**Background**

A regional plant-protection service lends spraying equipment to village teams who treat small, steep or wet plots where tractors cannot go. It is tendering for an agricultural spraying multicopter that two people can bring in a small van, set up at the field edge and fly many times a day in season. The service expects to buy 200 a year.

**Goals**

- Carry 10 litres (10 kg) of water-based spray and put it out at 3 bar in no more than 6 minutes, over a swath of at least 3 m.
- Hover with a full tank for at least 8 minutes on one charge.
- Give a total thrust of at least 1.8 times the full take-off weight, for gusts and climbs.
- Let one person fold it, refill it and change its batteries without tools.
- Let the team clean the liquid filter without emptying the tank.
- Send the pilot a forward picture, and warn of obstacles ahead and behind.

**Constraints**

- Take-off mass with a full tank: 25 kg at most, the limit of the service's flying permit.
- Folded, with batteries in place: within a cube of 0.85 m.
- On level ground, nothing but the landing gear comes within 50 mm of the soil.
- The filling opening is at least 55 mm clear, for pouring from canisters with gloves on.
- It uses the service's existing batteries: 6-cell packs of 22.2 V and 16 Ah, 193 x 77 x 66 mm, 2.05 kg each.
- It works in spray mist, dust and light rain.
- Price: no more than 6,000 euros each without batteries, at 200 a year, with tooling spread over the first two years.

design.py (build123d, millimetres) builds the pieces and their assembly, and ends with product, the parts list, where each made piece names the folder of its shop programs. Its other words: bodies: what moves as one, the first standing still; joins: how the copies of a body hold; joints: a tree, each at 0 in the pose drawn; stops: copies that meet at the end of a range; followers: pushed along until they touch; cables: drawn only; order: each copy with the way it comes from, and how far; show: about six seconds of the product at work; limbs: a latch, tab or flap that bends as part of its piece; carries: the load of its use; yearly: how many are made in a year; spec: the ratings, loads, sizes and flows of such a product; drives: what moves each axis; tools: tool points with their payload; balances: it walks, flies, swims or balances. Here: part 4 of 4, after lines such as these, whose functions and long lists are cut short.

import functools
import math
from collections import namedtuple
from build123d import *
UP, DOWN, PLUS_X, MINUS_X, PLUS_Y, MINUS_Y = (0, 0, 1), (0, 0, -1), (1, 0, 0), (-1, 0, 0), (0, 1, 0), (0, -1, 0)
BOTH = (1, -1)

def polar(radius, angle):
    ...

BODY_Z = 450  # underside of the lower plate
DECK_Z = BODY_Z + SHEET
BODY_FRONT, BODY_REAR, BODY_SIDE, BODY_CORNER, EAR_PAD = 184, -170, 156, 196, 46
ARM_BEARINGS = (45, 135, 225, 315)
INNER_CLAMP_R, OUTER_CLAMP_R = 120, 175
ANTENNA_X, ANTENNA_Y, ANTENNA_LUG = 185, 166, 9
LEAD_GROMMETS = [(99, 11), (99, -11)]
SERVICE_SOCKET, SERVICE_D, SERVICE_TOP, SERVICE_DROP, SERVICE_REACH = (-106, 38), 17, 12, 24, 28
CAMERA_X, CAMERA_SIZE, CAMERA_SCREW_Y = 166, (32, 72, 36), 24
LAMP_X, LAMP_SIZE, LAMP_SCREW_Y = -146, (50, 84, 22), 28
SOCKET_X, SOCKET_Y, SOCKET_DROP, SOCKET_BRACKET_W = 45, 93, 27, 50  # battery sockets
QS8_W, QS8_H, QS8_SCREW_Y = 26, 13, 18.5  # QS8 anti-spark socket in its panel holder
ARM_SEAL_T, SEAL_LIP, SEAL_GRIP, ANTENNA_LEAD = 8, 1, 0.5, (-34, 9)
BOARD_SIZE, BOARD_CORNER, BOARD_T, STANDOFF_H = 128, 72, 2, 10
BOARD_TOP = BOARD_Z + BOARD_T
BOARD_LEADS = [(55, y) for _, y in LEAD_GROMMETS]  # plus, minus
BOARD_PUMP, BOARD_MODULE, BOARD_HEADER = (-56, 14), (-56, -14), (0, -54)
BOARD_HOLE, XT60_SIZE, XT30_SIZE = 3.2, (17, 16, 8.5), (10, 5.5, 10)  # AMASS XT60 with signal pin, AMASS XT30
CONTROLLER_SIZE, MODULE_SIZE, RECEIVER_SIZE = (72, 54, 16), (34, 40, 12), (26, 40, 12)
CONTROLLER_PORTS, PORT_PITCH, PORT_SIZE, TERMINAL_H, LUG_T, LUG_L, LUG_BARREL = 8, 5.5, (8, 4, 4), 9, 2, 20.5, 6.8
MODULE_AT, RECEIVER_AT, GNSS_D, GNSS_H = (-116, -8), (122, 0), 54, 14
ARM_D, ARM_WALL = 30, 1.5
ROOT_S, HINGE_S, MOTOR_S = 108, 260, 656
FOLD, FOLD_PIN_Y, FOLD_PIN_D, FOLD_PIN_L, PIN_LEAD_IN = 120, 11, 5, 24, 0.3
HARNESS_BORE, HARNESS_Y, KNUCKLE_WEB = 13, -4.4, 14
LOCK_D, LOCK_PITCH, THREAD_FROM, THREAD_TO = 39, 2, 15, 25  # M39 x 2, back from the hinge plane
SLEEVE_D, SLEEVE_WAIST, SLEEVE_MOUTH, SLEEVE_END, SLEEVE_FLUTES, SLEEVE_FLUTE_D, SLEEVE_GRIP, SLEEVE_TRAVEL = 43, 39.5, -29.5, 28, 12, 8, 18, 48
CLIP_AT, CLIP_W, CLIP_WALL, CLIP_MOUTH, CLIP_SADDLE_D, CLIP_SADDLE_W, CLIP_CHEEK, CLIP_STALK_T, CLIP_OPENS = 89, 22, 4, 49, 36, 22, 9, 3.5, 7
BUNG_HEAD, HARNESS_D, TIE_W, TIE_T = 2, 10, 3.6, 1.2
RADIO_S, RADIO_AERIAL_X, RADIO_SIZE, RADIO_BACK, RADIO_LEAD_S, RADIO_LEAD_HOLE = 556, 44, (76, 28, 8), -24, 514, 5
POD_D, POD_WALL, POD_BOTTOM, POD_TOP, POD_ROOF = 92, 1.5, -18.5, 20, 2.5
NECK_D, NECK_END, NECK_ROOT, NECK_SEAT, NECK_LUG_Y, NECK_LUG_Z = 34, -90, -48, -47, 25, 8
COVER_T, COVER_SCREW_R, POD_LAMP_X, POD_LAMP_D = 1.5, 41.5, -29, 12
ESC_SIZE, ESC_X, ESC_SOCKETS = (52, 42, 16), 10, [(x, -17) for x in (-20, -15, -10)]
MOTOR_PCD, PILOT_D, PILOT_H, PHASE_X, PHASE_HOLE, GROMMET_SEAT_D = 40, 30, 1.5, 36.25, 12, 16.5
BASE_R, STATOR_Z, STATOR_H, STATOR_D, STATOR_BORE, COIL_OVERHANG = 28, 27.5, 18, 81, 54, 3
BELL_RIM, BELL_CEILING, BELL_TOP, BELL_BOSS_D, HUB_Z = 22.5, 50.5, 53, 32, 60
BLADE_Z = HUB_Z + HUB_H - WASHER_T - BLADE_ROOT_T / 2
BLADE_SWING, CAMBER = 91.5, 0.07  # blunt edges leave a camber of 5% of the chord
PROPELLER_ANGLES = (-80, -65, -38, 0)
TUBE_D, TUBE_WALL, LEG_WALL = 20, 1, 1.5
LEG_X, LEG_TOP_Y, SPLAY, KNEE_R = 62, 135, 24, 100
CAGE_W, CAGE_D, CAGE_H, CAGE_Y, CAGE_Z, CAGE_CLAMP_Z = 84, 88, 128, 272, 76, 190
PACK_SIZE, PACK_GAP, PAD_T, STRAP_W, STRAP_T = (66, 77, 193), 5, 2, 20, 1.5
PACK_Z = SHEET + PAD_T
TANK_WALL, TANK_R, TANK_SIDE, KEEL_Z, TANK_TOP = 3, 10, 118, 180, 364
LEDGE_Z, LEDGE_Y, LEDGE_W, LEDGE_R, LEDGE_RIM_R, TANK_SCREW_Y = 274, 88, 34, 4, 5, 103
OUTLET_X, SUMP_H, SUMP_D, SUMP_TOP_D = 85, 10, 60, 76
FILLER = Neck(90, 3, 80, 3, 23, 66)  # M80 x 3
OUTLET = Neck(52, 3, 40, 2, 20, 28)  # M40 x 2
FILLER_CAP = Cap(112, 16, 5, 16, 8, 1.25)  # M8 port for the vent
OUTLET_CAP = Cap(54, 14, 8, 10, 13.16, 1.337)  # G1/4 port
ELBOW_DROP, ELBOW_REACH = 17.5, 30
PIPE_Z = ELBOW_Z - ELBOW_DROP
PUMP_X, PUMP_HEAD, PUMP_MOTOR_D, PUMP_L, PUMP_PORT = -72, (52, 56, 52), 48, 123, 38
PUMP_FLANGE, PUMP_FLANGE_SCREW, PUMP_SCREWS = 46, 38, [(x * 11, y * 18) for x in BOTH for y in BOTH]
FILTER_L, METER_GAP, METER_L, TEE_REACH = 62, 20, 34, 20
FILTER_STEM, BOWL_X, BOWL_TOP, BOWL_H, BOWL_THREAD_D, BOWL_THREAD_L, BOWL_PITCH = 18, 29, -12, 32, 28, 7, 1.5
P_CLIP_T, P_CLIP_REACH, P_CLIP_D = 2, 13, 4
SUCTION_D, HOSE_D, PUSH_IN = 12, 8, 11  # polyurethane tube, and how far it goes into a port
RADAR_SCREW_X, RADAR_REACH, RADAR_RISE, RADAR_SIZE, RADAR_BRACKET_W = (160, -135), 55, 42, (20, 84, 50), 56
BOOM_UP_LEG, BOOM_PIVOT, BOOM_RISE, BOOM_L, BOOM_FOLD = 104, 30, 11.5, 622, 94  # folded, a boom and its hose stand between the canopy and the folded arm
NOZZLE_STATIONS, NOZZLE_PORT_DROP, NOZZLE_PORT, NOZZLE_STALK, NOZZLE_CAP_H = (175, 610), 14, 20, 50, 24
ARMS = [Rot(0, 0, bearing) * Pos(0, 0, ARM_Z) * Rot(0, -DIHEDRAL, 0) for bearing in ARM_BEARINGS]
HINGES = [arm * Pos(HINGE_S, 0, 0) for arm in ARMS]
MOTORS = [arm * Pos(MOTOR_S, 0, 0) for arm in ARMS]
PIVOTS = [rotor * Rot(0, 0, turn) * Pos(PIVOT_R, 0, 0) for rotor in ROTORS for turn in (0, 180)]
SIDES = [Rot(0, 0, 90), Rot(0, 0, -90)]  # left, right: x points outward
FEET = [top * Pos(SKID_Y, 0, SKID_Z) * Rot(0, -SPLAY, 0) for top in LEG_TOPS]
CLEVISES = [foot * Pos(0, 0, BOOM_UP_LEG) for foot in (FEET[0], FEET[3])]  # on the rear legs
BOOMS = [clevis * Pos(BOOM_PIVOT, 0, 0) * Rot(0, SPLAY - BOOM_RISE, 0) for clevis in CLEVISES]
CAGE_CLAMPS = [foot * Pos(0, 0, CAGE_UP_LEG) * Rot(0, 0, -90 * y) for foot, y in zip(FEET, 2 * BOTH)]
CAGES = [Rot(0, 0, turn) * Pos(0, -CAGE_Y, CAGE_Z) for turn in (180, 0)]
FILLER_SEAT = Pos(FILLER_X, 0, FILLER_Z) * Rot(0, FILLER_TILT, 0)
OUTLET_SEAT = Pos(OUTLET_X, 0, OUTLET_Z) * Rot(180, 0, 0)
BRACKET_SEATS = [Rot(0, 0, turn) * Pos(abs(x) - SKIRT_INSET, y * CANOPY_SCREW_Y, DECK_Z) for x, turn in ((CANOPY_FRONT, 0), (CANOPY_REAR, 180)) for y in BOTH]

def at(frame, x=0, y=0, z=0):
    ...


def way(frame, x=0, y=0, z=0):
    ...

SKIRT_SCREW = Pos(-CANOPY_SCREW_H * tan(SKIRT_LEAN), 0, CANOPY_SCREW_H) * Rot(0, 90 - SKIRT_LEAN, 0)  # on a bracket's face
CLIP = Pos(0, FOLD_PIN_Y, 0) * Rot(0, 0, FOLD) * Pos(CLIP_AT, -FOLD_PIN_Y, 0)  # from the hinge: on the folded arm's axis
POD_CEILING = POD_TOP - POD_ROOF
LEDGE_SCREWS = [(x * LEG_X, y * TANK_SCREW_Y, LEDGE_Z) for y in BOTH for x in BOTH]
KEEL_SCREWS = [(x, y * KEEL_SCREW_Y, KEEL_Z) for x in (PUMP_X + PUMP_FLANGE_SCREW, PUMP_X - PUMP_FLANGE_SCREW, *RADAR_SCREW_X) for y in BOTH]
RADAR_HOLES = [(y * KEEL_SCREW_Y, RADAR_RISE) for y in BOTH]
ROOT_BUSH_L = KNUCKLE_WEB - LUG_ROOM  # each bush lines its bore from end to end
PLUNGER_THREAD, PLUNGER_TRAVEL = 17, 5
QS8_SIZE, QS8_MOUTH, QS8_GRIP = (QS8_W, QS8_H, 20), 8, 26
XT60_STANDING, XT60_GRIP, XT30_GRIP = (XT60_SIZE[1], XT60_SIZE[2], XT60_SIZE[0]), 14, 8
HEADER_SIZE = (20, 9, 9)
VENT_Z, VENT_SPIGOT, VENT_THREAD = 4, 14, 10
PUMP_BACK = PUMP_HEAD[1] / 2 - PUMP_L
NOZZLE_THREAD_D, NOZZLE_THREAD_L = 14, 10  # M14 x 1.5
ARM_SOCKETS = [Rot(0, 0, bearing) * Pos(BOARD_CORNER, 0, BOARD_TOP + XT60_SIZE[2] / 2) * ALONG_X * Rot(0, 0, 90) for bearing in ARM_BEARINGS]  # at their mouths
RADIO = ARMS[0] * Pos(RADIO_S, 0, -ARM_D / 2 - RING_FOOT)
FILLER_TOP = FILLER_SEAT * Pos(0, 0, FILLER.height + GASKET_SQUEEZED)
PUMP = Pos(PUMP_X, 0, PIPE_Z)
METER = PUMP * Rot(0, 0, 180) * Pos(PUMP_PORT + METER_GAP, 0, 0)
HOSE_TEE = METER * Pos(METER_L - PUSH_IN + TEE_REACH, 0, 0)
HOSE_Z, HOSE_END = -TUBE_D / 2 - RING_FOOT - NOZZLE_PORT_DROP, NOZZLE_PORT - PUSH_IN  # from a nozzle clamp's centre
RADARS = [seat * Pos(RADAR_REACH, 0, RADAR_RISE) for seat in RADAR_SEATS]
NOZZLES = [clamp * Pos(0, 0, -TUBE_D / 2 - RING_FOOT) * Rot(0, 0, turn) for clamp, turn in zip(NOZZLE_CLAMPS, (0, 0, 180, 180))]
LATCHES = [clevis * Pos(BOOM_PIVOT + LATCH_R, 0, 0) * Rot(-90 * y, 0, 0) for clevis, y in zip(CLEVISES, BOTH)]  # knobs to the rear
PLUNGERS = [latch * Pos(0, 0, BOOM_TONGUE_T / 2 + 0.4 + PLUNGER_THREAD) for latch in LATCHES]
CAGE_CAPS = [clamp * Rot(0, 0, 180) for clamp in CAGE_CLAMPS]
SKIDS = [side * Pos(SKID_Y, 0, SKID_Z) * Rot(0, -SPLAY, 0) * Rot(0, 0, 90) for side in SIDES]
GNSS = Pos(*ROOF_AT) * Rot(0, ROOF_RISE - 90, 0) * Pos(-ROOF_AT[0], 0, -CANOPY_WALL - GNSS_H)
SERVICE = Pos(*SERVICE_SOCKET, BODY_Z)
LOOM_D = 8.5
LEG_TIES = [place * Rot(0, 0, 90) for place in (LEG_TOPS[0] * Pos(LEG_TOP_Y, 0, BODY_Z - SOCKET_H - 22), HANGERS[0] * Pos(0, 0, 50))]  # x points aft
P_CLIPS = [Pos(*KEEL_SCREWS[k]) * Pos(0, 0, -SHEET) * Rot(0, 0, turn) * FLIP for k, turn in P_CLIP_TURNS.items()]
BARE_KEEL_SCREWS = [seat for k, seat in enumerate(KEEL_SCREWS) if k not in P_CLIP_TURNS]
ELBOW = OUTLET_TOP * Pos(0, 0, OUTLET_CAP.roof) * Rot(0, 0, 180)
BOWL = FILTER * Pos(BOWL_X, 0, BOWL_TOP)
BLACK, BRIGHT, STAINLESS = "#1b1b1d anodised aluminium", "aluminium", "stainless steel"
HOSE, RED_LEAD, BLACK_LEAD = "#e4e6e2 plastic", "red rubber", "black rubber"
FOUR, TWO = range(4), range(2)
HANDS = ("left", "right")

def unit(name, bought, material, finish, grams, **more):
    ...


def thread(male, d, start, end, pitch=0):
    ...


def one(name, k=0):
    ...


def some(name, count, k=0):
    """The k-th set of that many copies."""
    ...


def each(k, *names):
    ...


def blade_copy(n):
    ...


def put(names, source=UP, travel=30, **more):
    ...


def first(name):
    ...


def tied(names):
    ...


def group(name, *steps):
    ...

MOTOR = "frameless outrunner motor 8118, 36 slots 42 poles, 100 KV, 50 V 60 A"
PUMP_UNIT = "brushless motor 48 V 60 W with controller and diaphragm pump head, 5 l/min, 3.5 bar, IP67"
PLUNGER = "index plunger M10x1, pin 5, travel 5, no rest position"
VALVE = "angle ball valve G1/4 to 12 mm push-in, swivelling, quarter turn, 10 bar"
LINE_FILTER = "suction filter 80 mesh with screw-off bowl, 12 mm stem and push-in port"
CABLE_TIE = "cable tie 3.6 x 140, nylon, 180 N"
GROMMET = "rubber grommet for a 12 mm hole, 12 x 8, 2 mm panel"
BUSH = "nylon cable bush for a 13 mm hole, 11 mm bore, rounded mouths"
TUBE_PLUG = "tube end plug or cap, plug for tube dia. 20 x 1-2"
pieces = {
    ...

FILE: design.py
    **unit("Standoff", "brass board pillar M3 x 10, tapped through, 5.5 across flats", "brass", "brass", 1.8,
           threads=[thread(False, 3, (0, 0, z), (0, 0, STANDOFF_H / 2)) for z in (0, STANDOFF_H)]),
    **unit("Lead grommet", GROMMET, "rubber", "black rubber", 1, flexible=True), **unit("Phase grommet", GROMMET, "rubber", "black rubber", 1, flexible=True),
    **unit("Cable tie", CABLE_TIE, "pa66", "black plastic", 0.7, flexible=True), **unit("Leg tie", CABLE_TIE, "pa66", "black plastic", 0.7, flexible=True),
    **unit("Hose tie", CABLE_TIE, "pa66", "black plastic", 0.7, flexible=True), **unit("Lead clip", "nylon P-clip for a 4 mm lead, long tab, M4", "pa66", "black plastic", 0.5),
    **unit("Radio grommet", "rubber grommet for a 5 mm hole, 5 x 3, 1.5 mm panel", "rubber", "black rubber", 0.2, flexible=True),
    **unit("Harness bung", "split rubber cable bung for a 27 mm bore, 10 mm hole", "rubber EPDM", "black rubber", 4.7),
    **unit("Skid plug", TUBE_PLUG, "polyethylene", "black plastic", 1.5, flexible=True), **unit("Boom plug", TUBE_PLUG, "polyethylene", "black plastic", 1.5, flexible=True),
    **unit("Root bush", f"{BUSH}, {ROOT_BUSH_L} long", "pa66", "black plastic", 0.2), **unit("Arm bush", f"{BUSH}, {KNUCKLE_WEB} long", "pa66", "black plastic", 0.6),
    **unit("Latch body", PLUNGER, "zinc steel", "zinc steel", 10, threads=[thread(True, 10, (0, 0, -1), (0, 0, -PLUNGER_THREAD), 1)]),
    **unit("Latch pin", PLUNGER, "steel pin, blackened, with a pa6 knob", "black plastic", 10),

    **unit("Stator", MOTOR, "electrical steel and copper", "copper", 260), **unit("Magnet ring", MOTOR, "steel and NdFeB", "nickel", 100),
    **unit("Speed controller", "potted sensorless brushless speed controller 52 V 80 A with bullet sockets and lamp output", "aluminium and epoxy", "black plastic", 55),
    **unit("Position lamp", "LED position lamp 12 V 1 W, orange, IP67", "PC", "#ff5a28 plastic", 6),
    **unit("Flight controller", "flight controller with gyroscopes, accelerometers and barometer, 5 V 2 W", "aluminium", BLACK, 85),
    **unit("Power module", "power module 60 V to 12 V 3 A and 5 V 3 A, with voltage sensing", "aluminium", BLACK, 35),
    **unit("Receiver", "radio receiver 2.4 GHz with camera socket and video transmitter, 12 V", "ABS", "black plastic", 15),
    **unit("Satellite unit", "satellite receiver with compass, 5 V", "ABS", "black plastic", 40),
    **unit("Camera", "forward camera with two lamps, 12 V 6 W, IP65", "aluminium", "dark grey plastic", 60,
           threads=[thread(False, 3, (0, y * CAMERA_SCREW_Y, 0), (0, y * CAMERA_SCREW_Y, 8)) for y in BOTH]),
    **unit("Status lamp", "status lamp module 5 V 1 W, IP65", "PC", "#1c2620 plastic", 30,
           threads=[thread(False, 3, (0, y * LAMP_SCREW_Y, 0), (0, y * LAMP_SCREW_Y, 8)) for y in BOTH]),
    **unit("Antenna", "whip antenna 2.4 GHz with bulkhead stud", "TPE", "black rubber", 10, threads=[thread(True, 6, (0, 0, 8), (0, 0, 0))]),
    **unit("Telemetry radio", "telemetry radio 900 MHz with whip antenna, 5 V, IP65", "ABS", "black plastic", 30, threads=[thread(True, 6, (0, 0, 10), (0, 0, 0))]),
    **unit("Radar", "obstacle radar 24 GHz, 12 V 2 W, IP67", "PC", "#2c3448 plastic", 80, threads=[thread(False, 4, (0, y, 0), (8, y, 0)) for y, _ in RADAR_HOLES]),
    **unit("Arm socket", "XT60 board socket with signal pin, right-angled, 60 A", "PA6", "#e8b820 plastic", 5),
    **unit("Arm plug", "XT60 cable plug with signal pin, 60 A", "PA6", "#e8b820 plastic", 5),
    **unit("Small socket", "XT30 board socket, 15 A", "PA6", "#e8b820 plastic", 1), **unit("Small plug", "XT30 cable plug, 15 A", "PA6", "#e8b820 plastic", 1),
    **unit("Signal header", "keyed box header 2 x 5, 2.54 mm", "PBT-GF30", "black plastic", 1), **unit("Signal plug", "keyed cable plug 2 x 5, 2.54 mm", "PBT-GF30", "black plastic", 1),
    **unit("Battery socket", "QS8 panel socket, 8 mm contacts, 110 A, 250 A for seconds", "PA6", "#e8b820 plastic", 20,
           threads=[thread(False, 3, (x * QS8_SCREW_Y, 0, 0), (x * QS8_SCREW_Y, 0, -5)) for x in BOTH]),
    **unit("Battery plug", "QS8 anti-spark cable plug, 8 mm contacts, 110 A, 250 A for seconds", "PA6", "#e8b820 plastic", 17),
    **unit("Power terminal", "solder-in power terminal M6, 12 x 9", "brass, tinned", "tin", 7, threads=[thread(False, 6, (0, 0, TERMINAL_H), (0, 0, 1.5))]),
    **unit("Lead lug", "bare ring terminal 10 mm2, M6", "copper, tinned", "tin", 3.6),
    **unit("Service socket", "keyed circular panel socket M17, 10 poles, 5 A, IP67", "pa66", "black plastic", 6, threads=[thread(True, SERVICE_D, (0, 0, SERVICE_TOP), (0, 0, 0), 1)]),
    **unit("Service nut", "plastic panel nut M17 x 1", "pa66", "black plastic", 1, threads=[thread(False, SERVICE_D, (0, 0, 0), (0, 0, 4), 1)]),
    **unit("Service plug", "keyed circular cable plug, angled, push-lock, 10 poles, 5 A, IP67", "pa66", "black plastic", 13),
    **unit("Battery", "lithium polymer battery pack 6S 22.2 V 16 Ah 15C with protection and thermistor", "lithium polymer", "#4a4750 plastic", 2050),
    **unit("Battery strap", "hook-and-loop battery strap 20 x 600 with buckle", "fabric", "black fabric", 12, flexible=True),

    **unit("Pump", PUMP_UNIT, "PA6-GF30 and aluminium", "black plastic", 310,
           threads=[thread(False, 4, (x, y, PUMP_HEAD[2] / 2), (x, y, PUMP_HEAD[2] / 2 - 8)) for x, y in PUMP_SCREWS]),
    **unit("Pump rotor", PUMP_UNIT, "steel", "steel", 80),
    **unit("Strainer", "filler strainer basket 70 mm, 40 mesh", "PP", "white plastic", 12),
    **unit("Vent", "tank breather valve M8 with hose spigot", "PP", "black plastic", 2, threads=[thread(True, 8, (0, 0, 0), (0, 0, -VENT_THREAD), FILLER_CAP.port_pitch)]),
    **unit("Filler gasket", "flat gasket 66 x 80 x 2, EPDM", "rubber EPDM", "black rubber", 4), **unit("Outlet gasket", "flat gasket 28 x 40 x 2, EPDM", "rubber EPDM", "black rubber", 2),
    **unit("Outlet elbow", VALVE, "pbt", "black plastic", 27,
           threads=[thread(True, OUTLET_CAP.port, (0, 0, 0), (0, 0, -7), OUTLET_CAP.port_pitch)]),
    **unit("Valve plug", VALVE, "acetal (POM)", "black plastic", 5),
    **unit("Filter", LINE_FILTER, "PP", "#3c3450 plastic", 22, threads=[thread(True, BOWL_THREAD_D, (BOWL_X, 0, BOWL_TOP - BOWL_THREAD_L), (BOWL_X, 0, BOWL_TOP), BOWL_PITCH)]),
    **unit("Filter bowl", LINE_FILTER, "PP", "#b8a478 plastic", 8, threads=[thread(False, BOWL_THREAD_D, (0, 0, 0), (0, 0, -BOWL_THREAD_L), BOWL_PITCH)]),
    **unit("Flow meter", "turbine flow meter 0.3 to 6 l/min, 5 V, 8 mm push-in", "acetal (POM)", "white plastic", 25),
    **unit("Hose tee", "push-in tee, 8 mm tube, 10 bar", "pbt", "black plastic", 9),
    **unit("Nozzle body", "nozzle body with anti-drip valve, two 8 mm push-in ports, 10 bar", "PA6-GF30", "black plastic", 24,
           threads=[thread(True, 6, (0, 0, 9), (0, 0, 0)), thread(True, NOZZLE_THREAD_D, (0, 0, -NOZZLE_STALK - NOZZLE_THREAD_L), (0, 0, -NOZZLE_STALK), 1.5)]),
    **unit("Nozzle cap", "nozzle cap M14 x 1.5 with 110 degree fan tip, 0.5 l/min at 3 bar", "acetal (POM)", "#14a078 plastic", 7,
           threads=[thread(False, NOZZLE_THREAD_D, (0, 0, 0), (0, 0, -NOZZLE_THREAD_L), 1.5)]),
    **unit("Suction hose", "polyurethane tube 12 x 9, 8 bar", "TPU", HOSE, 3, tube=SUCTION_D), **unit("Pressure hose", "polyurethane tube 8 x 6, 8 bar", "TPU", HOSE, 1, tube=HOSE_D),
    **unit("Boom hose", "polyurethane tube 8 x 6, 8 bar", "TPU", HOSE, 10, tube=HOSE_D),
    **unit("Blanking plug", "push-in blanking plug for 8 mm ports", "pbt", "black plastic", 1),
}

# Every screw that goes into metal without a lock nut, and each nozzle's and the radio's stud, gets medium threadlocker.
# "press" on a hose, stem or blanking plug is the collet of a push-in port, and on an electrical plug its sprung contacts; both come apart by hand
bodies, joints, stops, joins, drives, limbs, followers = {"frame": ["Lower plate-1"]}, [], [], [], [], [], []
SLEEVE_TURNS = 360 * SLEEVE_TRAVEL / LOCK_PITCH
ARM_SEAL_COPIES = ["Front arm seal-1", "Rear arm seal-1", "Rear arm seal-2", "Front arm seal-2"]
INSERTS = some("Insert", len(LEDGE_SCREWS + KEEL_SCREWS))


def stowed(k):
    """What is set before arm k folds: its sleeve drawn back, and both blades laid along it, a little outboard of the raised booms."""
    return {f"sleeve {k + 1}": SLEEVE_TURNS, f"rotor {k + 1}": 102 - PROPELLER_ANGLES[k], f"blade {2 * k + 1}": 90, f"blade {2 * k + 2}": -90}


for k in FOUR:
    arm, rotor, sleeve, fold = (f"{name} {k + 1}" for name in ("arm", "rotor", "sleeve", "fold"))
    bodies[arm] = (each(k, "Arm knuckle", "Arm bush", "Arm tube", "Motor pod", "Pod rivet", "Phase grommet", "Pod cover", "Speed controller", "Position lamp", "Motor base", "Stator", "Bearing spacer")
                   + some("Arm rivet", 2, k) + some("Pod screw", 2, k) + some("Cover screw", 4, k) + some("Motor screw", 4, k) + some("Bearing outer ring", 2, k)
                   + each(0, "Radio clamp", "Radio clamp screw", "Telemetry radio", "Radio grommet") * (k == 0))
    bodies[sleeve] = each(k, "Lock sleeve")
    bodies[rotor] = (each(k, "Motor bell", "Magnet ring", "Motor shaft", "Circlip", "Thrust ring", "Shim", "Inner spacer", "Propeller hub", "Hub plate") + some("Hub screw", 4, k)
                     + [copy for name in ("Bearing inner ring", "Pivot sleeve", "Lower blade washer", "Upper blade washer", "Blade bolt", "Blade nut") for copy in some(name, 2, k)])
    joints += [
        {"name": fold, "type": "hinge", "on": "frame", "moves": arm, "at": at(HINGES[k], y=FOLD_PIN_Y), "axis": way(HINGES[k], z=1), "range": [0, FOLD],
         "after": stowed(k), "holds_by": each(k, "Arm knuckle", "Root knuckle")},
        # The thread lets go after five turns; the rest of the sleeve's way is a slide along the tube
        {"name": sleeve, "type": "screw", "on": arm, "moves": sleeve, "at": at(HINGES[k]), "axis": way(HINGES[k], 1), "pitch": LOCK_PITCH, "range": [0, SLEEVE_TURNS], "comes_out": True},
        {"name": rotor, "type": "hinge", "on": arm, "moves": rotor, "at": at(MOTORS[k], z=STATOR_Z), "axis": way(MOTORS[k], z=1)}]
    stops += [{"joint": fold, "at": angle, "between": each(k, "Arm knuckle", "Root knuckle")} for angle in (0, FOLD)]
    stops.append({"joint": sleeve, "at": 0, "between": each(k, "Lock sleeve", "Arm knuckle")})
    for jaw, s in ((f"upper jaw {k + 1}", 1), (f"lower jaw {k + 1}", -1)):
        low, high = sorted((s * (CLIP_STALK_T / 2 + 0.5), s * ARM_D))
        limbs.append({"name": jaw, "of": one("Fold clip", k), "box": [[-CLIP_W, -ARM_D, low], [CLIP_W, ARM_D, high]], "at": at(HINGES[k] * CLIP, 0, (ARM_D + CLIP_WALL) / 2, s * CLIP_STALK_T / 2),
                      "axis": way(HINGES[k] * CLIP, -s), "range": [0, CLIP_OPENS]})
        followers.append({"joint": jaw, "between": [jaw, one("Arm tube", k)], "toward": -1})
    drives.append({"joint": rotor, "by": each(k, "Stator", "Magnet ring"), "rated": 2.8, "peak": 5.2, "speed": 22800})  # 0.095 N m an ampere, 55 A at most; 3800 rpm under load at 44.4 V
    for n in (2 * k, 2 * k + 1):
        name = f"blade {n + 1}"
        bodies[name] = [blade_copy(n), one("Blade bush", n)]
        joins.append([*bodies[name], "overmould"])
        joints.append({"name": name, "type": "hinge", "on": rotor, "moves": name, "at": at(PIVOTS[n], z=BLADE_Z), "axis": way(PIVOTS[n], z=1),
                       "range": [-BLADE_SWING, BLADE_SWING], "holds_by": [one("Upper blade washer", n), blade_copy(n)]})
        stops += [{"joint": name, "at": s * BLADE_SWING, "between": [blade_copy(n), one("Propeller hub", k)]} for s in BOTH]
        # The outer rings also get retaining compound, and lie shut in between the base's shoulder and the pod
        joins += [[one("Bearing outer ring", n), one("Motor base", k), "press"], [one("Bearing inner ring", n), one("Motor shaft", k), "press"]]
    joins += [[*each(k, a, b), how] for a, b, how in (
        ("Root tube", "Inner arm clamp", "clamp"), ("Root tube", "Outer arm clamp", "clamp"), ("Root tube", "Root knuckle", "glue"), ("Fold pin", "Root knuckle", "press"),
        ("Root bush", "Root knuckle", "glue"), ("Arm bush", "Arm knuckle", "glue"), ("Harness bung", "Root tube", "press"),
        ("Arm tube", "Arm knuckle", "glue"), ("Arm tube", "Motor pod", "clamp"), ("Stator", "Motor base", "glue"), ("Magnet ring", "Motor bell", "glue"),
        ("Motor shaft", "Motor bell", "press"), ("Speed controller", "Pod cover", "glue"), ("Position lamp", "Pod cover", "glue"), ("Arm plug", "Arm socket", "press"),
        ("Leg plug", "Leg", "glue"), ("Leg", "Tank hanger", "clamp"), ("Leg", "Cage saddle", "clamp"), ("Leg", "Clamp cap", "clamp"))]
    joins += [[one("Leg", k), one("Clamp cap", 4 + k), "clamp"], [one("Leg", 3 * (k // 2)), one("Clamp cap", 8 + k), "clamp"]]
    joins += [[one("Arm socket", k), "Power board-1", "solder"], [one("Skid sleeve", k), one("Skid tube", k // 2), "glue"], [one("Skid plug", k), one("Skid tube", k // 2), "press"],
              [one("Tank hanger", k), one("Tank rail", k // 2), "glue"], [one("Nozzle clamp", k), one("Boom tube", k // 2), "clamp"],
              [one("Socket bracket nut", k), one("Socket bracket", k // 2), "press"], [one("Screw guard", k), one("Battery cage", k // 2), "glue"],
              [one("Hose tie", k), one("Boom tube", k // 2), "tie"], [ARM_SEAL_COPIES[k], one("Root tube", k), "glue"]]

for k, hand in enumerate(HANDS):
    boom, latch = f"{hand} boom", f"{hand} latch"
    bodies[boom] = (each(k, "Boom root", "Boom tube", "Boom dowel", "Boom plug", "Boom hose", "Blanking plug")
                    + [copy for name in ("Nozzle clamp", "Nozzle clamp screw", "Nozzle body", "Nozzle cap", "Hose tie") for copy in some(name, 2, k)])
    bodies[latch] = each(k, "Latch pin")
    joints += [
        {"name": boom, "type": "hinge", "on": "frame", "moves": boom, "at": at(BOOMS[k]), "axis": way(BOOMS[k], y=-1), "range": [0, BOOM_FOLD],
         "after": {latch: PLUNGER_TRAVEL}, "holds_by": each(k, "Latch pin", "Boom root")},
        {"name": latch, "type": "slide", "on": "frame", "moves": latch, "at": at(PLUNGERS[k]), "axis": way(PLUNGERS[k], z=1), "range": [0, PLUNGER_TRAVEL]}]
    stops += [{"joint": boom, "at": angle, "between": each(k, "Boom root", "Boom bracket")} for angle in (0, BOOM_FOLD)]
    joins += [[*each(k, a, b), how] for a, b, how in (
        ("Boom pin", "Boom bracket", "press"), ("Boom tube", "Boom root", "glue"), ("Boom dowel", "Boom root", "press"), ("Boom plug", "Boom tube", "press"),
        ("Battery plug", "Battery socket", "press"), ("Small plug", "Small socket", "press"), ("Battery pad", "Battery cage", "glue"),
        ("Battery strap", "Battery", "tie"), ("Battery strap", "Battery cage", "tie"))]
    joins += [[one("Boom bracket", k), one("Leg", 3 * k), "clamp"], [one("Blanking plug", k), one("Nozzle body", 2 * k + 1), "press"],
              *[[one("Boom hose", k), body, "press"] for body in some("Nozzle body", 2, k)], [one("Small socket", k), "Power board-1", "solder"], *[[nut, one("Battery cage", k), "press"] for nut in some("Cage nut", 4, k)]]

bodies["pump"] = ["Pump rotor-1"]
bodies["valve"], bodies["filter bowl"] = ["Valve plug-1"], ["Filter bowl-1"]
bodies["filler cap"] = ["Filler cap-1", "Filler gasket-1", "Vent-1", "Vent nut-1"]
joints += [{"name": "pump", "type": "hinge", "on": "frame", "moves": "pump", "at": at(PUMP, y=-50), "axis": PLUS_Y},
           {"name": "filler cap", "type": "screw", "on": "frame", "moves": "filler cap", "at": at(FILLER_TOP), "axis": way(FILLER_TOP, z=1), "pitch": FILLER.pitch,
            "range": [0, 1800], "comes_out": True},
           # With the valve shut the bowl comes off for cleaning; opened again, the valve then drains the tank into a can
           {"name": "valve", "type": "hinge", "on": "frame", "moves": "valve", "at": at(ELBOW, z=ELBOW_DROP), "axis": UP, "range": [0, 90]},
           {"name": "filter bowl", "type": "screw", "on": "frame", "moves": "filter bowl", "at": at(BOWL), "axis": DOWN, "pitch": BOWL_PITCH, "range": [0, 1800], "comes_out": True}]
drives.append({"joint": "pump", "by": ["Pump-1", "Pump rotor-1"], "rated": 0.12, "peak": 0.25, "speed": 21000})
joins += [[insert, "Tank-1", "press"] for insert in INSERTS]  # pressed in hot
joins += [[one("Locating pin", n), seat, "press"] for n, seat in enumerate(some("Tank hanger", 4) + some("Cage saddle", 4) + some("Boom bracket", 2))]
joins += [join for k in TWO for join in ([one("Power terminal", k), "Power board-1", "solder"], [one("Leg tie", k), "Leg-1", "tie"])]
# The necks are spin-welded, the gasket is captive behind the cap's thread, and the four electronic cases sit on foam tape
joins += [[*each(0, a, b), how] for a, b, how in (
    ("Filler neck", "Tank", "weld"), ("Outlet neck", "Tank", "weld"), ("Filler gasket", "Filler cap", "press"), ("Strainer", "Filler neck", "rests"),
    ("Filter", "Outlet elbow", "press"), ("Suction hose", "Filter", "press"), ("Suction hose", "Pump", "press"),
    ("Pressure hose", "Pump", "press"), ("Pressure hose", "Flow meter", "press"), ("Hose tee", "Flow meter", "press"), ("Radio clamp", "Arm tube", "clamp"),
    ("Signal header", "Power board", "solder"), ("Signal plug", "Signal header", "press"), ("Flight controller", "Power board", "glue"),
    ("Power module", "Lower plate", "glue"), ("Receiver", "Lower plate", "glue"), ("Satellite unit", "Canopy", "glue"),
    ("Rim seal", "Lower plate", "glue"), ("Camera seal", "Canopy", "glue"), ("Service plug", "Service socket", "press"))]


# ---- Order of assembly
def arm_steps(k):
    out, back, up, down = way(ARMS[k], 1), way(ARMS[k], -1), way(ARMS[k], z=1), way(ARMS[k], z=-1)
    bearings = [each(n, "Bearing outer ring", "Bearing inner ring") for n in (2 * k, 2 * k + 1)]
    radio = [put("Radio grommet-1", down), put("Radio clamp-1", out, 80), put("Radio clamp screw-1", way(ARMS[0], y=1)), put("Telemetry radio-1", down)] * (k == 0)
    return [
        group(f"bell {k + 1}", first(one("Motor bell", k)), put(one("Magnet ring", k), down), put(one("Motor shaft", k), up, 50), put(one("Shim", k), down, 40), put(one("Thrust ring", k), down, 40)),
        group(f"motor {k + 1}", first(one("Motor base", k)), put(bearings[1], down, 40), put(one("Bearing spacer", k), down), put(one("Inner spacer", k), down), put(bearings[0], down),
              put(one("Stator", k), up), put(f"@bell {k + 1}", up, 40), put(one("Circlip", k), down, 10)),
        group(f"pod cover {k + 1}", first(one("Pod cover", k)), put(one("Speed controller", k), up), put(one("Position lamp", k), down)),
        group(f"arm {k + 1}", first(one("Root knuckle", k)), put(one("Root bush", k), back, 60), put(one("Lock ring", k), back, 40), put(one("Root tube", k), back, 40),
              put(one("Fold clip", k), way(ARMS[k], y=1)), put(one("Root rivet", 2 * k), up), put(one("Root rivet", 2 * k + 1), down), put(ARM_SEAL_COPIES[k], back, 100), put(one("Harness bung", k), back),
              put(one("Arm knuckle", k), out), put(one("Arm bush", k), out, 60), put(one("Fold pin", k), down),
              put(one("Arm tube", k), out, 40), put(one("Arm rivet", 2 * k), up), put(one("Arm rivet", 2 * k + 1), down),
              put(one("Lock sleeve", k), out, 390), *radio, put(one("Motor pod", k), out, 50), put(one("Pod rivet", k), up), put(some("Pod screw", 2, k), down), put(one("Phase grommet", k), up),
              put(f"@motor {k + 1}", up), put(some("Motor screw", 4, k), down, 50), put(f"@pod cover {k + 1}", down), put(some("Cover screw", 4, k), down)),
        put(f"@arm {k + 1}", out, 120)]


def propeller_steps(k):
    up, down = way(ARMS[k], z=1), way(ARMS[k], z=-1)
    blades = [group(f"blade {n + 1}", first(one("Blade bush", n)), put(blade_copy(n), up)) for n in (2 * k, 2 * k + 1)]
    return [*blades, group(f"propeller {k + 1}", first(one("Propeller hub", k)), *[put(some(name, 2, k), up) for name in ("Pivot sleeve", "Lower blade washer")],
                  *[put(f"@blade {2 * k + i + 1}", up) for i in TWO], put(some("Upper blade washer", 2, k), up), put(one("Hub plate", k), up), put(some("Blade bolt", 2, k), up), put(some("Blade nut", 2, k), down)),
            put(f"@propeller {k + 1}", up), put(some("Hub screw", 4, k), up)]


def gear_steps(k):
    foot = FEET[2 * k]
    ends = [way(SKIDS[k], s) for s in BOTH]
    return [group(f"{HANDS[k]} gear", first(one("Skid tube", k)), *[put(one("Skid tee", 2 * k + i), ends[i], 300) for i in TWO], put(some("Leg", 2, k), way(foot, z=1), 45),
                  put(some("Leg plug", 2, k)), put(some("Tee screw", 4, k), way(foot, 1), 40), *[put(one(name, 2 * k + i), ends[i], travel) for name, travel in (("Skid sleeve", 270), ("Skid plug", 20)) for i in TWO]),
            put(f"@{HANDS[k]} gear", DOWN, 100), put(some("Leg screw", 2, k), way(SIDES[k], 1), 40),
            group(f"{HANDS[k]} hangers", first(one("Tank rail", k)), *[put(one("Tank hanger", 2 * k + i), ends[i]) for i in TWO], put(some("Locating pin", 2, k), way(foot, 1))),
            put(f"@{HANDS[k]} hangers", way(foot, -1)), put(some("Clamp cap", 2, k), way(foot, 1)), put(some("Hanger screw", 4, k), way(foot, 1))]


def cage_steps(k):
    steps = [group(f"{HANDS[k]} cage", first(one("Battery cage", k)), *[put(some("Cage nut", 2, 2 * k + i), way(CAGES[k], -x), 10) for i, x in enumerate(BOTH)],
                   *[put(one("Screw guard", 2 * k + i), way(CAGES[k], -x), 10) for i, x in enumerate(BOTH)], put(one("Battery pad", k))),
             *[group(f"saddle {n + 1}", first(one("Cage saddle", n)), put(one("Locating pin", 4 + n), way(CAGE_CLAMPS[n], -1))) for n in (2 * k, 2 * k + 1)],
             *[put(f"@saddle {n + 1}", way(CAGE_CLAMPS[n], 1), 15) for n in (2 * k, 2 * k + 1)], put(f"@{HANDS[k]} cage", way(SIDES[k], 1), 120)]
    for n in (2 * k, 2 * k + 1):
        steps += [put(one("Clamp cap", 4 + n), way(CAGE_CAPS[n], 1)), put(some("Cage screw", 2, n), way(CAGE_CAPS[n], 1), 45)]
    return steps


def boom_steps(k):
    out, side, down, rear = way(BOOMS[k], 1), way(BOOMS[k], y=1), way(BOOMS[k], z=-1), way(LATCHES[k], z=1)
    nozzles = [group(f"nozzle {n + 1}", first(one("Nozzle clamp", n)), put(one("Nozzle body", n), down), put(one("Nozzle cap", n), down)) for n in (2 * k, 2 * k + 1)]
    return [*nozzles,
            group(f"{HANDS[k]} boom", first(one("Boom root", k)), put(one("Boom tube", k), out), put(one("Boom dowel", k), side), put(f"@nozzle {2 * k + 1}", out, 450),
                  put(one("Boom hose", k), out, 15), put(f"@nozzle {2 * k + 2}", out), put(some("Nozzle clamp screw", 2, k), side), put(each(k, "Boom plug", "Blanking plug"), out),
                  tied(some("Hose tie", 2, k))),
            group(f"{HANDS[k]} clevis", first(one("Boom bracket", k)), put(one("Locating pin", 8 + k), way(CLEVISES[k], -1)),
                  put(f"@{HANDS[k]} boom", way(CLEVISES[k], 1), 40), put(one("Boom pin", k), rear, 40)),
            group(f"{HANDS[k]} latch", first(each(k, "Latch body", "Latch pin")), put(one("Latch nut", k), way(LATCHES[k], z=-1), 20)),
            put(f"@{HANDS[k]} clevis", way(CLEVISES[k], 1)), put(some("Clamp cap", 2, 4 + k), way(CLEVISES[k], -1)), put(some("Boom bracket screw", 4, k), way(CLEVISES[k], -1)),
            put(f"@{HANDS[k]} latch", rear)]


def socket_steps(k):
    return [group(f"{HANDS[k]} socket", first(one("Socket bracket", k)), put(some("Socket bracket nut", 2, k), DOWN, 10), put(one("Battery socket", k), PLUS_X),
                  put(some("Battery socket screw", 2, k), MINUS_X)),
            put(f"@{HANDS[k]} socket", DOWN), put(some("Socket bracket screw", 2, k))]


order = [
    first("Lower plate-1"), put(some("Lead grommet", 2)), put("Service socket-1", DOWN), put("Service nut-1"), put("Rim seal-1"),
    put(some("Inner arm clamp", 4) + some("Outer arm clamp", 4)), put(some("Clamp screw", 16), DOWN),
    put(some("Canopy bracket", 4)), put(some("Bracket screw", 8), DOWN), put(some("Standoff", 4)), put(some("Standoff screw", 4), DOWN),
    group("power board", first("Power board-1"), put(some("Arm socket", 4) + some("Small socket", 2) + some("Power terminal", 2) + ["Signal header-1"])), put("@power board"), put(some("Board screw", 4)),
    put(["Flight controller-1", "Power module-1", "Receiver-1", "Camera-1"]), put(some("Camera screw", 2), DOWN), put("Status lamp-1", DOWN), put(some("Lamp screw", 2)),
    put(some("Antenna", 2), DOWN), put(some("Antenna nut", 2)), put(some("Leg socket", 4), DOWN), put(some("Leg socket screw", 16)),
    *gear_steps(0), *gear_steps(1),
    group("pump", first(["Pump-1", "Pump rotor-1"]), put("Pump bracket-1"), put(some("Pump screw", 4), UP, 40), put("Pressure hose-1", MINUS_X), put("Flow meter-1", MINUS_X), put("Hose tee-1", MINUS_X)),
    *[group(f"radar {k + 1}", first(one("Radar bracket", k)), put(one("Radar", k), way(RADARS[k], 1)), put(some("Radar screw", 2, k), way(RADARS[k], -1))) for k in TWO],
    group("outlet", first("Outlet cap-1"), put("Outlet gasket-1"), put(["Outlet elbow-1", "Valve plug-1"], DOWN)),
    group("tank", first("Tank-1"), put(INSERTS, DOWN, 10), put("Filler neck-1", way(FILLER_SEAT, z=1)), put("Outlet neck-1", DOWN), put("Strainer-1", way(FILLER_SEAT, z=1), 60)),
    {"put": ["@tank"], "path": [[0, 0, 36], [400, 0, 0]]}, put(some("Tank washer", 4), DOWN), put(some("Tank screw", 4), DOWN),
    put("@outlet", DOWN), put(["Filter-1", "Filter bowl-1"], MINUS_X), put("Suction hose-1", MINUS_X, 15), {"put": ["@pump"], "path": [[-15, 0, 0], [0, 0, -30]]}, put("@radar 1", DOWN), put("@radar 2", DOWN, 20),
    *[put(some(name, len(BARE_KEEL_SCREWS)), DOWN, 10) for name in ("Keel washer", "Keel screw")],
    *[put(some(name, len(P_CLIPS)), DOWN, 10) for name in ("Lead clip", "Clip screw")], put("Service plug-1", DOWN, 15), tied(some("Leg tie", 2)),
    *socket_steps(0), *socket_steps(1), put(some("Lead lug", 2)), put(some("Terminal screw", 2)),
    *[step for k in FOUR for step in arm_steps(k)],
    *[put(one("Arm plug", k), way(ARM_SOCKETS[k], z=1), 8) for k in FOUR], put(some("Small plug", 2) + ["Signal plug-1"]), tied(some("Cable tie", 4)),
    put("Upper plate-1"), put(some("Clamp bolt", 8) + some("Upper plate screw", 8) + some("Locating screw", 4) + some("Leg top screw", 4), UP, 45),
    group("canopy", first("Canopy-1"), put("Satellite unit-1", DOWN, 100), put("Camera seal-1", MINUS_X)),
    put("@canopy", UP, 80), *[put(one("Canopy screw", k), way(BRACKET_SEATS[k] * SKIRT_SCREW, z=1)) for k in FOUR],
    *boom_steps(0), *boom_steps(1), *cage_steps(0), *cage_steps(1),
    *[step for k in FOUR for step in propeller_steps(k)],
    group("filler cap", first("Filler cap-1"), put("Filler gasket-1", way(FILLER_SEAT, z=-1)), put("Vent-1", way(FILLER_SEAT, z=1)), put("Vent nut-1", way(FILLER_SEAT, z=-1))),
    put("@filler cap", way(FILLER_SEAT, z=1), 20),
    put(some("Battery", 2), UP, 130), tied(some("Battery strap", 2)), put(some("Battery plug", 2), MINUS_X, 15)]


# ---- Leads and hoses
# Rails:  44.4 V, 68 A hovering and 220 A for seconds: two 6S packs in series, each on a QS8 plug. Both sockets, their link and two 8 AWG silicone leads are
#         one loom, soldered on the bench; its lugs pass the plate's holes and are screwed to the power board's terminals.
#         The packs' own protection guards this rail; it has no fuse, which would stop all four rotors in the air.
#         12 V 3 A and 5 V 3 A: the power module, on a 5 A fuse of the board; both go to the flight controller, which hands them on to its sensors.
# Rotors: each has an 80 A speed controller in its pod, set to 55 A, fed by two 12 AWG wires and a throttle wire from its XT60 socket, and three phase wires on bullet plugs.
#         They are sensorless and have no brake. The position lamp hangs on the controller's 12 V output.
# Pump:   its own controller; two cores from a 5 A fuse of the board, and a throttle core from the flight controller.
#         Pump, flow meter and radars share one sealed plug under the body.
# Camera: on the receiver.
# Inputs of the flight controller: satellite unit, receiver with two antennas, telemetry radio, flow meter, and both radars on one CAN bus.
# Its outputs: the status lamp, the pump's throttle, and the rotors' four throttles through the board's header.
# A craft in the air has no stop button: the radio's switch, a lost signal or a lost rotor disarms the drives, and pulling either battery plug isolates everything.
def lead(d, finish, *stations):
    return {"d": d, "finish": finish, "through": list(stations)}


def via(point, heading, frame=Location(), body="frame"):
    return [body, at(frame, *point), way(frame, *heading)]

def arch(start, end, radius, top):
    """Stations of a lead that leaves start upward, runs level at the height top, and comes down onto end."""
    heading = (Vector(end[:2]) - Vector(start[:2])).normalized()
    level_run = [via(Vector(*foot[:2], top) + heading * s * radius, heading) for foot, s in ((start, 1), (end, -1))]
    upright = [[via((*foot[:2], top - radius), sense)] * (top - radius - foot[2] > 1) for foot, sense in ((start, UP), (end, DOWN))]
    return [via(start, UP), *upright[0], *level_run, *upright[1], via(end, DOWN)]


WAVE_STEP, WAVE_SWING, HINGE_RUN = 33, 9.5, KNUCKLE_WEB + 10


def through_the_hinge(k, y, z):
    return [via((-HINGE_RUN, y, z), PLUS_X, HINGES[k]), via((HINGE_RUN, y, z), PLUS_X, HINGES[k], f"arm {k + 1}")]


def down_the_arm(k, y, z, waves=8):
    """From the tie that bears on the root tube's bung through the hinge; the waves hold 50 mm, and folding takes 32."""
    middle = y - HARNESS_Y
    root = [via((ROOT_S + s, middle + swing, z), PLUS_X, ARMS[k]) for s, swing in ((-BUNG_HEAD - TIE_W, 0), (10, 0), (10 + WAVE_STEP, WAVE_SWING), (10 + 2 * WAVE_STEP, -5))]
    outer = [via((60 + WAVE_STEP * n, middle - (WAVE_SWING if 0 < n < waves else 5) * (-1) ** n, z), PLUS_X, HINGES[k], f"arm {k + 1}") for n in range(waves + 1)]
    return [*root, *through_the_hinge(k, y, z), *outer]


def controller_port(end, n):
    """The floor of the n-th socket at the front (1) or rear (-1) end."""
    return end * (CONTROLLER_SIZE[0] / 2 - 10), (n - (CONTROLLER_PORTS - 1) / 2) * PORT_PITCH, BOARD_TOP + CONTROLLER_SIZE[2] - PORT_SIZE[2]


def down_the_leg(aft, inward):
    """From the service plug through both ties on the rear left leg, and in under the tank."""
    x = -LEG_X - 28 - aft
    return [via((-aft, SERVICE_REACH, -SERVICE_DROP - inward), PLUS_Y, SERVICE), via((x + 4, LEG_TOP_Y - 26, BODY_Z - SERVICE_DROP - 4 - inward), (0.4, 0.85, -0.35)),
            *[via(((TUBE_D + LOOM_D) / 2 + aft, inward, TIE_W / 2), DOWN, tie) for tie in LEG_TIES],
            via((x, TANK_SIDE + 24 - inward, LEDGE_Z), (-0.2, -0.65, -0.73)), via((x - 14, 76 - inward, 200 + inward), (-0.2, -0.7, -0.68))]


cables = []
ESC_FACE, ESC_TOP, LAMP_TOP = ESC_X - ESC_SIZE[0] / 2, POD_BOTTOM + ESC_SIZE[2], POD_BOTTOM - COVER_T + 7
for k in FOUR:
    arm = f"arm {k + 1}"
    for d, finish, pin, (y, z) in ((4.5, RED_LEAD, 4.5, (HARNESS_Y - 1.2, 2.3)), (4.5, BLACK_LEAD, -4.5, (HARNESS_Y - 1.2, -2.3)), (2, "white rubber", 0, (HARNESS_Y + 2.8, -1))):
        cables.append(lead(d, finish, via((pin, 0, XT60_GRIP), UP, ARM_SOCKETS[k]), *down_the_arm(k, y, z), via((NECK_SEAT, 1.2 * pin, -3), PLUS_X, MOTORS[k], arm),
                           via((ESC_FACE, 1.2 * pin, ESC_TOP - 4), PLUS_X, MOTORS[k], arm)))
    # A stiff braid guards the wires and pushes them back into the tube as the arm opens; it is drawn at the hinge only
    cables.append(lead(HARNESS_D + 0.5, "black fabric", *through_the_hinge(k, HARNESS_Y, 0)))
    for n, ((socket_x, socket_y), angle) in enumerate(zip(ESC_SOCKETS, (30, 270, 150))):  # 14 AWG phase wires; their loop lets the cover drop 60 mm
        x, (dx, dy) = ESC_X + socket_x, polar(2.1, angle)
        stations = (((x, socket_y, ESC_TOP), UP), ((x, socket_y + 11, ESC_TOP + 11), PLUS_Y), ((ESC_X + 2, 28 - 4 * n, 6), PLUS_X), ((PHASE_X + 3.5 * (1 - n), dy + 9, POD_CEILING - 14), MINUS_Y),
                    ((PHASE_X + dx, dy, POD_CEILING - 3), UP), ((PHASE_X + dx, dy, STATOR_Z - COIL_OVERHANG), UP))
        cables.append(lead(3.5, BLACK_LEAD, *[via(point, heading, MOTORS[k], arm) for point, heading in stations]))
    cables.append(lead(1.5, BLACK_LEAD, via((POD_LAMP_X, -3, LAMP_TOP), (0, -0.6, 0.8), MOTORS[k], arm), via((ESC_FACE, -14, LAMP_TOP + 4), PLUS_X, MOTORS[k], arm)))

PACK_TOP, PLUG_REAR, SOCKET_REAR = CAGE_Z + PACK_Z + PACK_SIZE[2], SOCKET_X - QS8_MOUTH - QS8_GRIP, SOCKET_X - QS8_MOUTH + QS8_SIZE[2]
PLUG_Z, QS8_POLE = BODY_Z - SOCKET_DROP, 5.5
for (grommet_x, grommet_y), pad, s, main in zip(LEAD_GROMMETS, BOARD_LEADS, BOTH, (RED_LEAD, BLACK_LEAD)):
    for pole in BOTH:  # a pack's own leads; the left one has plus on its outer pole, the right one minus
        x, y = -22 - 4 * pole, s * (SOCKET_Y + pole * QS8_POLE)
        cables.append(lead(5.5, RED_LEAD if pole == s else BLACK_LEAD, via((x, s * 205, PACK_TOP), UP), via((x - 6, s * 168, 362), (0, -s * 0.55, 0.83)),
                           via((x + 4, y + s * 16, PLUG_Z - 8), (0.5, -s * 0.75, 0.43)), via((PLUG_REAR, y, PLUG_Z), PLUS_X)))
    cables.append(lead(6.5, main, via((SOCKET_REAR, s * (SOCKET_Y + QS8_POLE), PLUG_Z), PLUS_X), via((grommet_x, s * 60, PLUG_Z - 2), (0, -s, 0)),
                       via((grommet_x, grommet_y + s * 26, PLUG_Z - 2), (0, -s, 0)), via((grommet_x, grommet_y, BODY_Z - 3), UP), via((grommet_x, grommet_y, DECK_Z + 3), UP),
                       via((pad[0] + LUG_L, pad[1], BOARD_TOP + TERMINAL_H + LUG_BARREL / 2), MINUS_X)))
    corner = Rot(0, 0, s * ARM_BEARINGS[0]) * Pos(0, s * ANTENNA_LEAD[0], DECK_Z + ANTENNA_LEAD[1])
    cables.append(lead(1.2, BLACK_LEAD, via((ANTENNA_X, s * ANTENNA_Y, BODY_Z + 8), UP), via((ANTENNA_X + 1, s * (ANTENNA_Y - 5), BODY_Z + 12), (0.2, -s, 0)),
                       *[via((r, 0, 0), MINUS_X, corner) for r in (BODY_CORNER, OUTER_CLAMP_R)], via((RECEIVER_AT[0], s * RECEIVER_SIZE[1] / 2, DECK_Z + 6), (0, -s, 0))))
LINK_Y, LINK_R = SOCKET_Y - QS8_POLE, 22
cables.append(lead(6.5, BLACK_LEAD, via((SOCKET_REAR, LINK_Y, PLUG_Z), PLUS_X), *[via((SOCKET_REAR + LINK_R, s * (LINK_Y - LINK_R), PLUG_Z), MINUS_Y) for s in BOTH],
                   via((SOCKET_REAR, -LINK_Y, PLUG_Z), MINUS_X)))

SMALL_PLUG_TOP, MODULE_TOP = BOARD_TOP + XT30_SIZE[2] + XT30_GRIP, DECK_Z + MODULE_SIZE[2]
METER_TOP, RECEIVER_TOP = at(METER, 10, 0, 13), DECK_Z + RECEIVER_SIZE[2]
REAR_RADAR, FRONT_RADAR = (at(radar, RADAR_SIZE[0] / 2, 0, -RADAR_SIZE[2] / 2) for radar in reversed(RADARS))


def service(start, dx, dy, radius, top):
    return arch(start, at(SERVICE, dx, dy, SERVICE_TOP), radius, top)


def clipped(n, heading):
    return via(at(P_CLIPS[n], P_CLIP_REACH, 0, (P_CLIP_D + P_CLIP_T) / 2), heading)


cables += [
    lead(3, BLACK_LEAD, *arch((*BOARD_MODULE, SMALL_PLUG_TOP), (MODULE_AT[0] + 8, -20, MODULE_TOP), 11, 494)),
    lead(2.5, BLACK_LEAD, *arch((MODULE_AT[0] + 8, -8, MODULE_TOP), controller_port(-1, 2), 9, 489)),
    lead(2.5, BLACK_LEAD, *arch((LAMP_X, 0, BODY_Z), controller_port(-1, 3), 9, 493)),
    lead(2.5, BLACK_LEAD, via((GNSS_D / 2, 0, 4), PLUS_X, GNSS), via((55, -26, 532), MINUS_Y), via((15, -58, 520), MINUS_X), via((-26, -36, 505), (0, 0.9, -0.4)),
         via(controller_port(-1, 0), DOWN)),  # its loop lets the canopy lift off
    lead(3, "grey rubber", *arch((*BOARD_HEADER, BOARD_TOP + HEADER_SIZE[2] + XT30_GRIP), controller_port(1, 0), 11, 493)),
    lead(2.5, BLACK_LEAD, *arch((RECEIVER_AT[0], -3, RECEIVER_TOP), controller_port(1, 3), 9, 490)),
    lead(3, BLACK_LEAD, via((CAMERA_X - CAMERA_SIZE[0] / 2, 8, DECK_Z + 28), MINUS_X), via((RECEIVER_AT[0] + 8, 8, RECEIVER_TOP), DOWN)),
    lead(2, BLACK_LEAD, via(controller_port(1, 7), UP), via((34, 28, 488), (0.7, 0.7, 0)), via((ROOT_S - 20, 1, 10), (1, 0, -0.7), ARMS[0]), *down_the_arm(0, HARNESS_Y + 2.8, 1.2, 5),
         via((RADIO_LEAD_S - 8, 0, -4), PLUS_X, ARMS[0], "arm 1"), *[via((RADIO_LEAD_S, 0, z), DOWN, ARMS[0], "arm 1") for z in (-12, -20)],
         via((RADIO_BACK + 4, 0, -RADIO_SIZE[2] / 2), PLUS_X, RADIO, "arm 1")),
    lead(4, BLACK_LEAD, *service((*BOARD_PUMP, SMALL_PLUG_TOP), 0, -3.5, 13, 495)),
    lead(2, "white rubber", *service(controller_port(-1, 4), 0, 5.5, 8, 488)),
    lead(2.5, BLACK_LEAD, *service(controller_port(-1, 7), 3.5, 2, 9, 490)),
    lead(3.5, BLACK_LEAD, *service(controller_port(-1, 6), -3.5, 2, 11, 494)),
    lead(4, BLACK_LEAD, *down_the_leg(-1, 2), via((-121, 36, 175), (-0.2, -1, -0.1)), clipped(1, MINUS_Y), via((-126, -52, 146), (0.2, -0.8, -0.55)),
         via((PUMP_X - PUMP_MOTOR_D / 2, PUMP_BACK + 12, PIPE_Z), PLUS_X)),
    lead(2.5, BLACK_LEAD, *down_the_leg(-1.7, -1.7), via((METER_TOP[0] + 4, 18, METER_TOP[2] + 20), (-0.3, -0.85, -0.4)), via(METER_TOP, DOWN)),
    lead(3.5, BLACK_LEAD, *down_the_leg(2, -1), via((-160, 38, 166), (-0.9, -0.4, 0)), via((REAR_RADAR[0], 22, REAR_RADAR[2]), UP)),
    lead(4, BLACK_LEAD, via((REAR_RADAR[0], 33, REAR_RADAR[2]), DOWN), via((-172, 36, 172), PLUS_X), via((-110, 34, 169), PLUS_X), clipped(0, PLUS_X), via((OUTLET_X, 44, 175), PLUS_X),
         clipped(2, PLUS_X), via((200, 33, 174), PLUS_X), via((FRONT_RADAR[0], 33, FRONT_RADAR[2]), UP))]

cables.append(lead(5, BLACK_LEAD, via((VENT_SPIGOT, 0, FILLER_CAP.roof + VENT_Z), PLUS_X, FILLER_TOP, "filler cap"),  # the breather's tube droops over the cap's rim
                   via((FILLER_CAP.d / 2 - 13, 0, FILLER_CAP.roof + 13), PLUS_X, FILLER_TOP, "filler cap"),
                   *[via((FILLER_CAP.d / 2 + 2.6, 0, z), DOWN, FILLER_TOP, "filler cap") for z in (FILLER_CAP.roof - 2.6, -FILLER_CAP.skirt)]))
for k, (hand, s) in enumerate(zip(HANDS, BOTH)):  # pressure hoses, with a bight for the booms' fold
    cables.append(lead(HOSE_D, HOSE, via((0, -s * (TEE_REACH - PUSH_IN), 0), (0, -s, 0), HOSE_TEE), via((0, -s * (TEE_REACH + 10), 0), (0, -s, 0), HOSE_TEE),
                       via((-140, s * 150, 88), (0.4, s, -0.3)), via((90, s * 6, HOSE_Z - 3), (1, -s * 0.15, 0.1), BOOMS[k], f"{hand} boom"),
                       *[via((NOZZLE_STATIONS[0] - x, 0, HOSE_Z), PLUS_X, BOOMS[k], f"{hand} boom") for x in (NOZZLE_PORT + 10, HOSE_END)]))

SPRAY = {f"rotor {k + 1}": 2160 * (-1) ** k for k in FOUR} | {"pump": 2160}
UNLOCK = {name: value + SPRAY.get(name, 0) for k in FOUR for name, value in stowed(k).items()} | {f"{hand} latch": PLUNGER_TRAVEL for hand in HANDS}

product = {
    "name": "Folding crop-spraying quadcopter, 10 l",
    "yearly": 200,
    "pieces": pieces,
    "bodies": bodies,
    "joins": joins,
    "joints": joints,
    "stops": stops,
    "limbs": limbs,
    "followers": followers,
    "drives": drives,
    "tools": [{"on": "Tank-1", "at": [20, 0, 270], "payload_kg": 10}],
    "balances": True,
    "cables": cables,
    "order": order,
    "show": [{"move": SPRAY, "seconds": 3, "steady": True}, {"move": UNLOCK, "seconds": 1}, {"move": {f"{hand} boom": BOOM_FOLD for hand in HANDS}, "seconds": 0.8},
             {"move": {f"fold {k + 1}": FOLD for k in FOUR}, "seconds": 1.5}],
    "carries": [{"on": ["Tank-1"], "newtons": 100}],
    "spec": {"grams": 14700,
             "volts": 44.4, "watts": 3000,  # hovering with a full tank
             "loads": [{"on": one("Motor bell", k), "newtons": 140, "way": way(MOTORS[k], z=1), "at": at(MOTORS[k], z=HUB_Z)} for k in FOUR],  # full thrust
             "flows": [{"of": "water", "bar": 3, "in": at(OUTLET_SEAT, z=OUTLET.height / 2), "out": at(nozzle, z=2 - NOZZLE_STALK - NOZZLE_CAP_H + 1), "bore": 1,
                        "open": {"valve": 0}, "shut": {"valve": 90}} for nozzle in NOZZLES]},
}
